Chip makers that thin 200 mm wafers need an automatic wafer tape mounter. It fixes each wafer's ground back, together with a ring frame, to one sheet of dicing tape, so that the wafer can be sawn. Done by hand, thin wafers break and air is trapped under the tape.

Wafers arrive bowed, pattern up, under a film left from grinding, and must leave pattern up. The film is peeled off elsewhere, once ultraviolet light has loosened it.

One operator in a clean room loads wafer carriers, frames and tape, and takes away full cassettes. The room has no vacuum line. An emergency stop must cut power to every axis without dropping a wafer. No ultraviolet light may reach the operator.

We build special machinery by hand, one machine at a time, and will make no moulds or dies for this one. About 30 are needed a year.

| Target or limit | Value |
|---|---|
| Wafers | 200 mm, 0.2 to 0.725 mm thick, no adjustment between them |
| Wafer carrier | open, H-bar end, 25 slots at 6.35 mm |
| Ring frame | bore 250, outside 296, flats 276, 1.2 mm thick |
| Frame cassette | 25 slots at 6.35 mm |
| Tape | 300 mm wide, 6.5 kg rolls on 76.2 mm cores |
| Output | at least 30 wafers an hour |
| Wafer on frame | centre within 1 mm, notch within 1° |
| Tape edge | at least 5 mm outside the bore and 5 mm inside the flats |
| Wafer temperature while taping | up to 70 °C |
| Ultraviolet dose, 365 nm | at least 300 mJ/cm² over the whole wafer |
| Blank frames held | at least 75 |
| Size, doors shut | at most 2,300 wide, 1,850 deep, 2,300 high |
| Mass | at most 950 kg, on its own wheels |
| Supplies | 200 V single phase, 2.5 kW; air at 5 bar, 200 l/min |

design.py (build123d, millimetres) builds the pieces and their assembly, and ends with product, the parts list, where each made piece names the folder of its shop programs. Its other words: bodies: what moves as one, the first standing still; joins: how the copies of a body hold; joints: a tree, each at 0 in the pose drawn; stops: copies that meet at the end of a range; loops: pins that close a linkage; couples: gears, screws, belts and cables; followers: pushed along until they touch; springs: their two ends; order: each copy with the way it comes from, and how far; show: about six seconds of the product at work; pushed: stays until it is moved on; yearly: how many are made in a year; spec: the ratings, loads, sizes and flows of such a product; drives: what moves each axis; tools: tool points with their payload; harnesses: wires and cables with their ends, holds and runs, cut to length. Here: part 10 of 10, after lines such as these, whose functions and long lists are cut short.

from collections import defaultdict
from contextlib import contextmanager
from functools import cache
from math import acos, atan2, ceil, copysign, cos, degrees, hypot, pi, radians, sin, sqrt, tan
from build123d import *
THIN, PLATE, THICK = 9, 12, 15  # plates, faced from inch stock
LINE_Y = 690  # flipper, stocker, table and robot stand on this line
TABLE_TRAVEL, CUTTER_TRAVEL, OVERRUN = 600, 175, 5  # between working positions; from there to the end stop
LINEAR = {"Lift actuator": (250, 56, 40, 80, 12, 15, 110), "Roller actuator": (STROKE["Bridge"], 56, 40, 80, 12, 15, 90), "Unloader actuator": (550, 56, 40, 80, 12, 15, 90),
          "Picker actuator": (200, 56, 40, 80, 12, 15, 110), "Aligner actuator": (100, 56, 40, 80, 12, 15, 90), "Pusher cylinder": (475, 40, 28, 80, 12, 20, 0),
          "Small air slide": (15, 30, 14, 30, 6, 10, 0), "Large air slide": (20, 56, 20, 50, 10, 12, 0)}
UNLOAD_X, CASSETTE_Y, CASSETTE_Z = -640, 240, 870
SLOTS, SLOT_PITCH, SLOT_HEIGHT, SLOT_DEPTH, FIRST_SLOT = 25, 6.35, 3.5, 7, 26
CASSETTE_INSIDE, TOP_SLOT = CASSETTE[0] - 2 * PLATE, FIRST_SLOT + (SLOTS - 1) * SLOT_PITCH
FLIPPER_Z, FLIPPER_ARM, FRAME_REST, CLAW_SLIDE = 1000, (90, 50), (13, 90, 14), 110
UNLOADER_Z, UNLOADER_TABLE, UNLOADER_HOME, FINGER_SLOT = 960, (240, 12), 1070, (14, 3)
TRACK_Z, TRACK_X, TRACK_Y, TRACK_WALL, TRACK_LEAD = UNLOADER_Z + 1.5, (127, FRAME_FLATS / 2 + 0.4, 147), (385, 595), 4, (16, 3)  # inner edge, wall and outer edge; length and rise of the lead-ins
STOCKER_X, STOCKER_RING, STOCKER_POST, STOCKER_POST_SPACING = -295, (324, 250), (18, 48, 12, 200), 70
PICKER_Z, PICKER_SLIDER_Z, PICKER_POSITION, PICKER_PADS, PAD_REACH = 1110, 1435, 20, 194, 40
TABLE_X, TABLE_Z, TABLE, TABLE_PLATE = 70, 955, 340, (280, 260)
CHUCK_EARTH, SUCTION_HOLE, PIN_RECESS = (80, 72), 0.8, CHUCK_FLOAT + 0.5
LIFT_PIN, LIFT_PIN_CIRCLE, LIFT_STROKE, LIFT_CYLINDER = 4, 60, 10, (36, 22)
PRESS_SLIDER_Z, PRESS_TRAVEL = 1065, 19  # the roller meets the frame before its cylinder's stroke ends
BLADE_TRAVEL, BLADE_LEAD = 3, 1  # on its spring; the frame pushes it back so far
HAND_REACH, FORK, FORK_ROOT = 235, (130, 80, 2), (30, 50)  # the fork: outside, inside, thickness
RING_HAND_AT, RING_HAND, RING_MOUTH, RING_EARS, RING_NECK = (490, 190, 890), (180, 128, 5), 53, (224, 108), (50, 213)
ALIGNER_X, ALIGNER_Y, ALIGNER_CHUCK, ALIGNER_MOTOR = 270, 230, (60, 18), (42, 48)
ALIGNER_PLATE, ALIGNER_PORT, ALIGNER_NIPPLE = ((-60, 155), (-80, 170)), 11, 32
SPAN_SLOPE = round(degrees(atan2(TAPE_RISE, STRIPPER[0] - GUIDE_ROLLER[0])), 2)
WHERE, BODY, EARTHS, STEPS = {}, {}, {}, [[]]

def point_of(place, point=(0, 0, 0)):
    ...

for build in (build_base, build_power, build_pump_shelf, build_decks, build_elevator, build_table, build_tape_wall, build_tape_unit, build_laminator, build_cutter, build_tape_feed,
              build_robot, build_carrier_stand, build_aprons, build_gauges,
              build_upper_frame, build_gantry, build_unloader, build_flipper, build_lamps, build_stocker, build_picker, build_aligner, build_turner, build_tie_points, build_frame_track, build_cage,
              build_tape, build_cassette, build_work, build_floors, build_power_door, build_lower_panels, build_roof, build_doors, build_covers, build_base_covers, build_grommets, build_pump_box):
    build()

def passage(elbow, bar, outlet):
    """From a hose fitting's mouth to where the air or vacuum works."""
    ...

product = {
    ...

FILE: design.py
    "tools": [{"on": "Fork-1", "at": point_of(WHERE["Fork cover-1"], (HAND_REACH, 0, FORK[2])), "payload_kg": 0.1},
              {"on": "Frame table-1", "at": [TABLE_X, LINE_Y, TABLE_Z], "payload_kg": 0.3},
              {"on": "Picker plate-1", "at": [STOCKER_X, LINE_Y, PICKER_Z - PAD_REACH], "payload_kg": 0.3},
              {"on": "Flipper arm-1", "at": [UNLOAD_X, LINE_Y, FLIPPER_Z + PLATE / 2 + FRAME_REST[2]], "payload_kg": 0.3},
              {"on": "Ring hand-1", "at": RING_HAND_AT, "payload_kg": 0.1},
              {"on": "Elevator table-1", "at": [UNLOAD_X, CASSETTE_Y, CASSETTE_Z], "payload_kg": 6}],
    "show": [{"move": {"left door": 110, "middle door": 110, "locator": 10, "lift pins": LIFT_STROKE, "wafer": LIFT_STROKE - PIN_RECESS}, "seconds": 0.8},
             {"move": {"table": -TABLE_TRAVEL, "locator": 0, "lift pins": 0, "wafer": 0, "robot turn": 47, "turner lift": -150, "picker": 150}, "seconds": 0.8},
             {"move": {"roller press": PRESS_TRAVEL, "tape span": SPAN_SLOPE, "turner": 180, "picker": 0, "aligner": -100, "robot lift": -8}, "seconds": 0.6},
             {"move": {"roller carriage": -450, "laminating roller": -1228, "robot reach": -64, "frame carriage": 345, "unloader": LINE_Y - UNLOADER_HOME}, "seconds": 0.9},
             {"move": {"cutter lift": CUTTER_TRAVEL, "blade holder": BLADE_LEAD, "robot reach": 0, "frame carriage": 0, "elevator": TRACK_Z - CASSETTE_Z - TOP_SLOT + SLOT_PITCH}, "seconds": 0.7},
             {"move": {"cutter": 370, "flipper lift": -170, "wafer press": 20}, "seconds": 1},
             {"move": {"cutter lift": 0, "flipper": 180, "unloader turn": 180, "wafer press": 0}, "seconds": 0.7},
             {"move": {"stripper": -450, "stripper roller": -1357, "return roller": 1228, "feed roller": 1357, "waste reel": -360, "liner reel": -360, "unloader": 160, "aligner": 0, "left claw": 15, "right claw": 15}, "seconds": 0.7},
             {"move": {"roller press": 0, "pusher finger": 15}, "seconds": 0.2},
             {"move": {"table": 0, "pusher": LINEAR["Pusher cylinder"][0], "aligner spindle": 360}, "seconds": 0.8}],
    "spec": {"size": [None, None, 2062],
             "grams": 720000,
             "wafer": 200, "volts": 200, "watts": 2000, "bar": 5, "range_c": [20, 80],
             "flows": [passage(2, -0.7, point_of(WHERE["Elbow fitting-2"], (0, 0, 0.7 - THICK))), passage(6, -0.7, point_of(WHERE["Elbow fitting-6"], (0, 0, 0.7 - UNLOADER_TABLE[1]))),
                       {"of": "air", "bar": -0.7, "in": point_of(WHERE["Aligner motor case-1"], (ALIGNER_NIPPLE - 2, 0, ALIGNER_PORT)), "out": point_of(WHERE["Aligner chuck-1"], (0, 0, ALIGNER_CHUCK[1] - 3))},
                       passage(8, 5, point_of(WHERE["Float pad-1"], (0, 0, -0.25)))],
             "mates": [["Cassette side-1", "frame slots 200"], ["Film frame-2", "film frame 200"], ["Chuck body-1", "wafer chuck 200"], ["Wafer carrier-1", "wafer slots 200"]]},
}
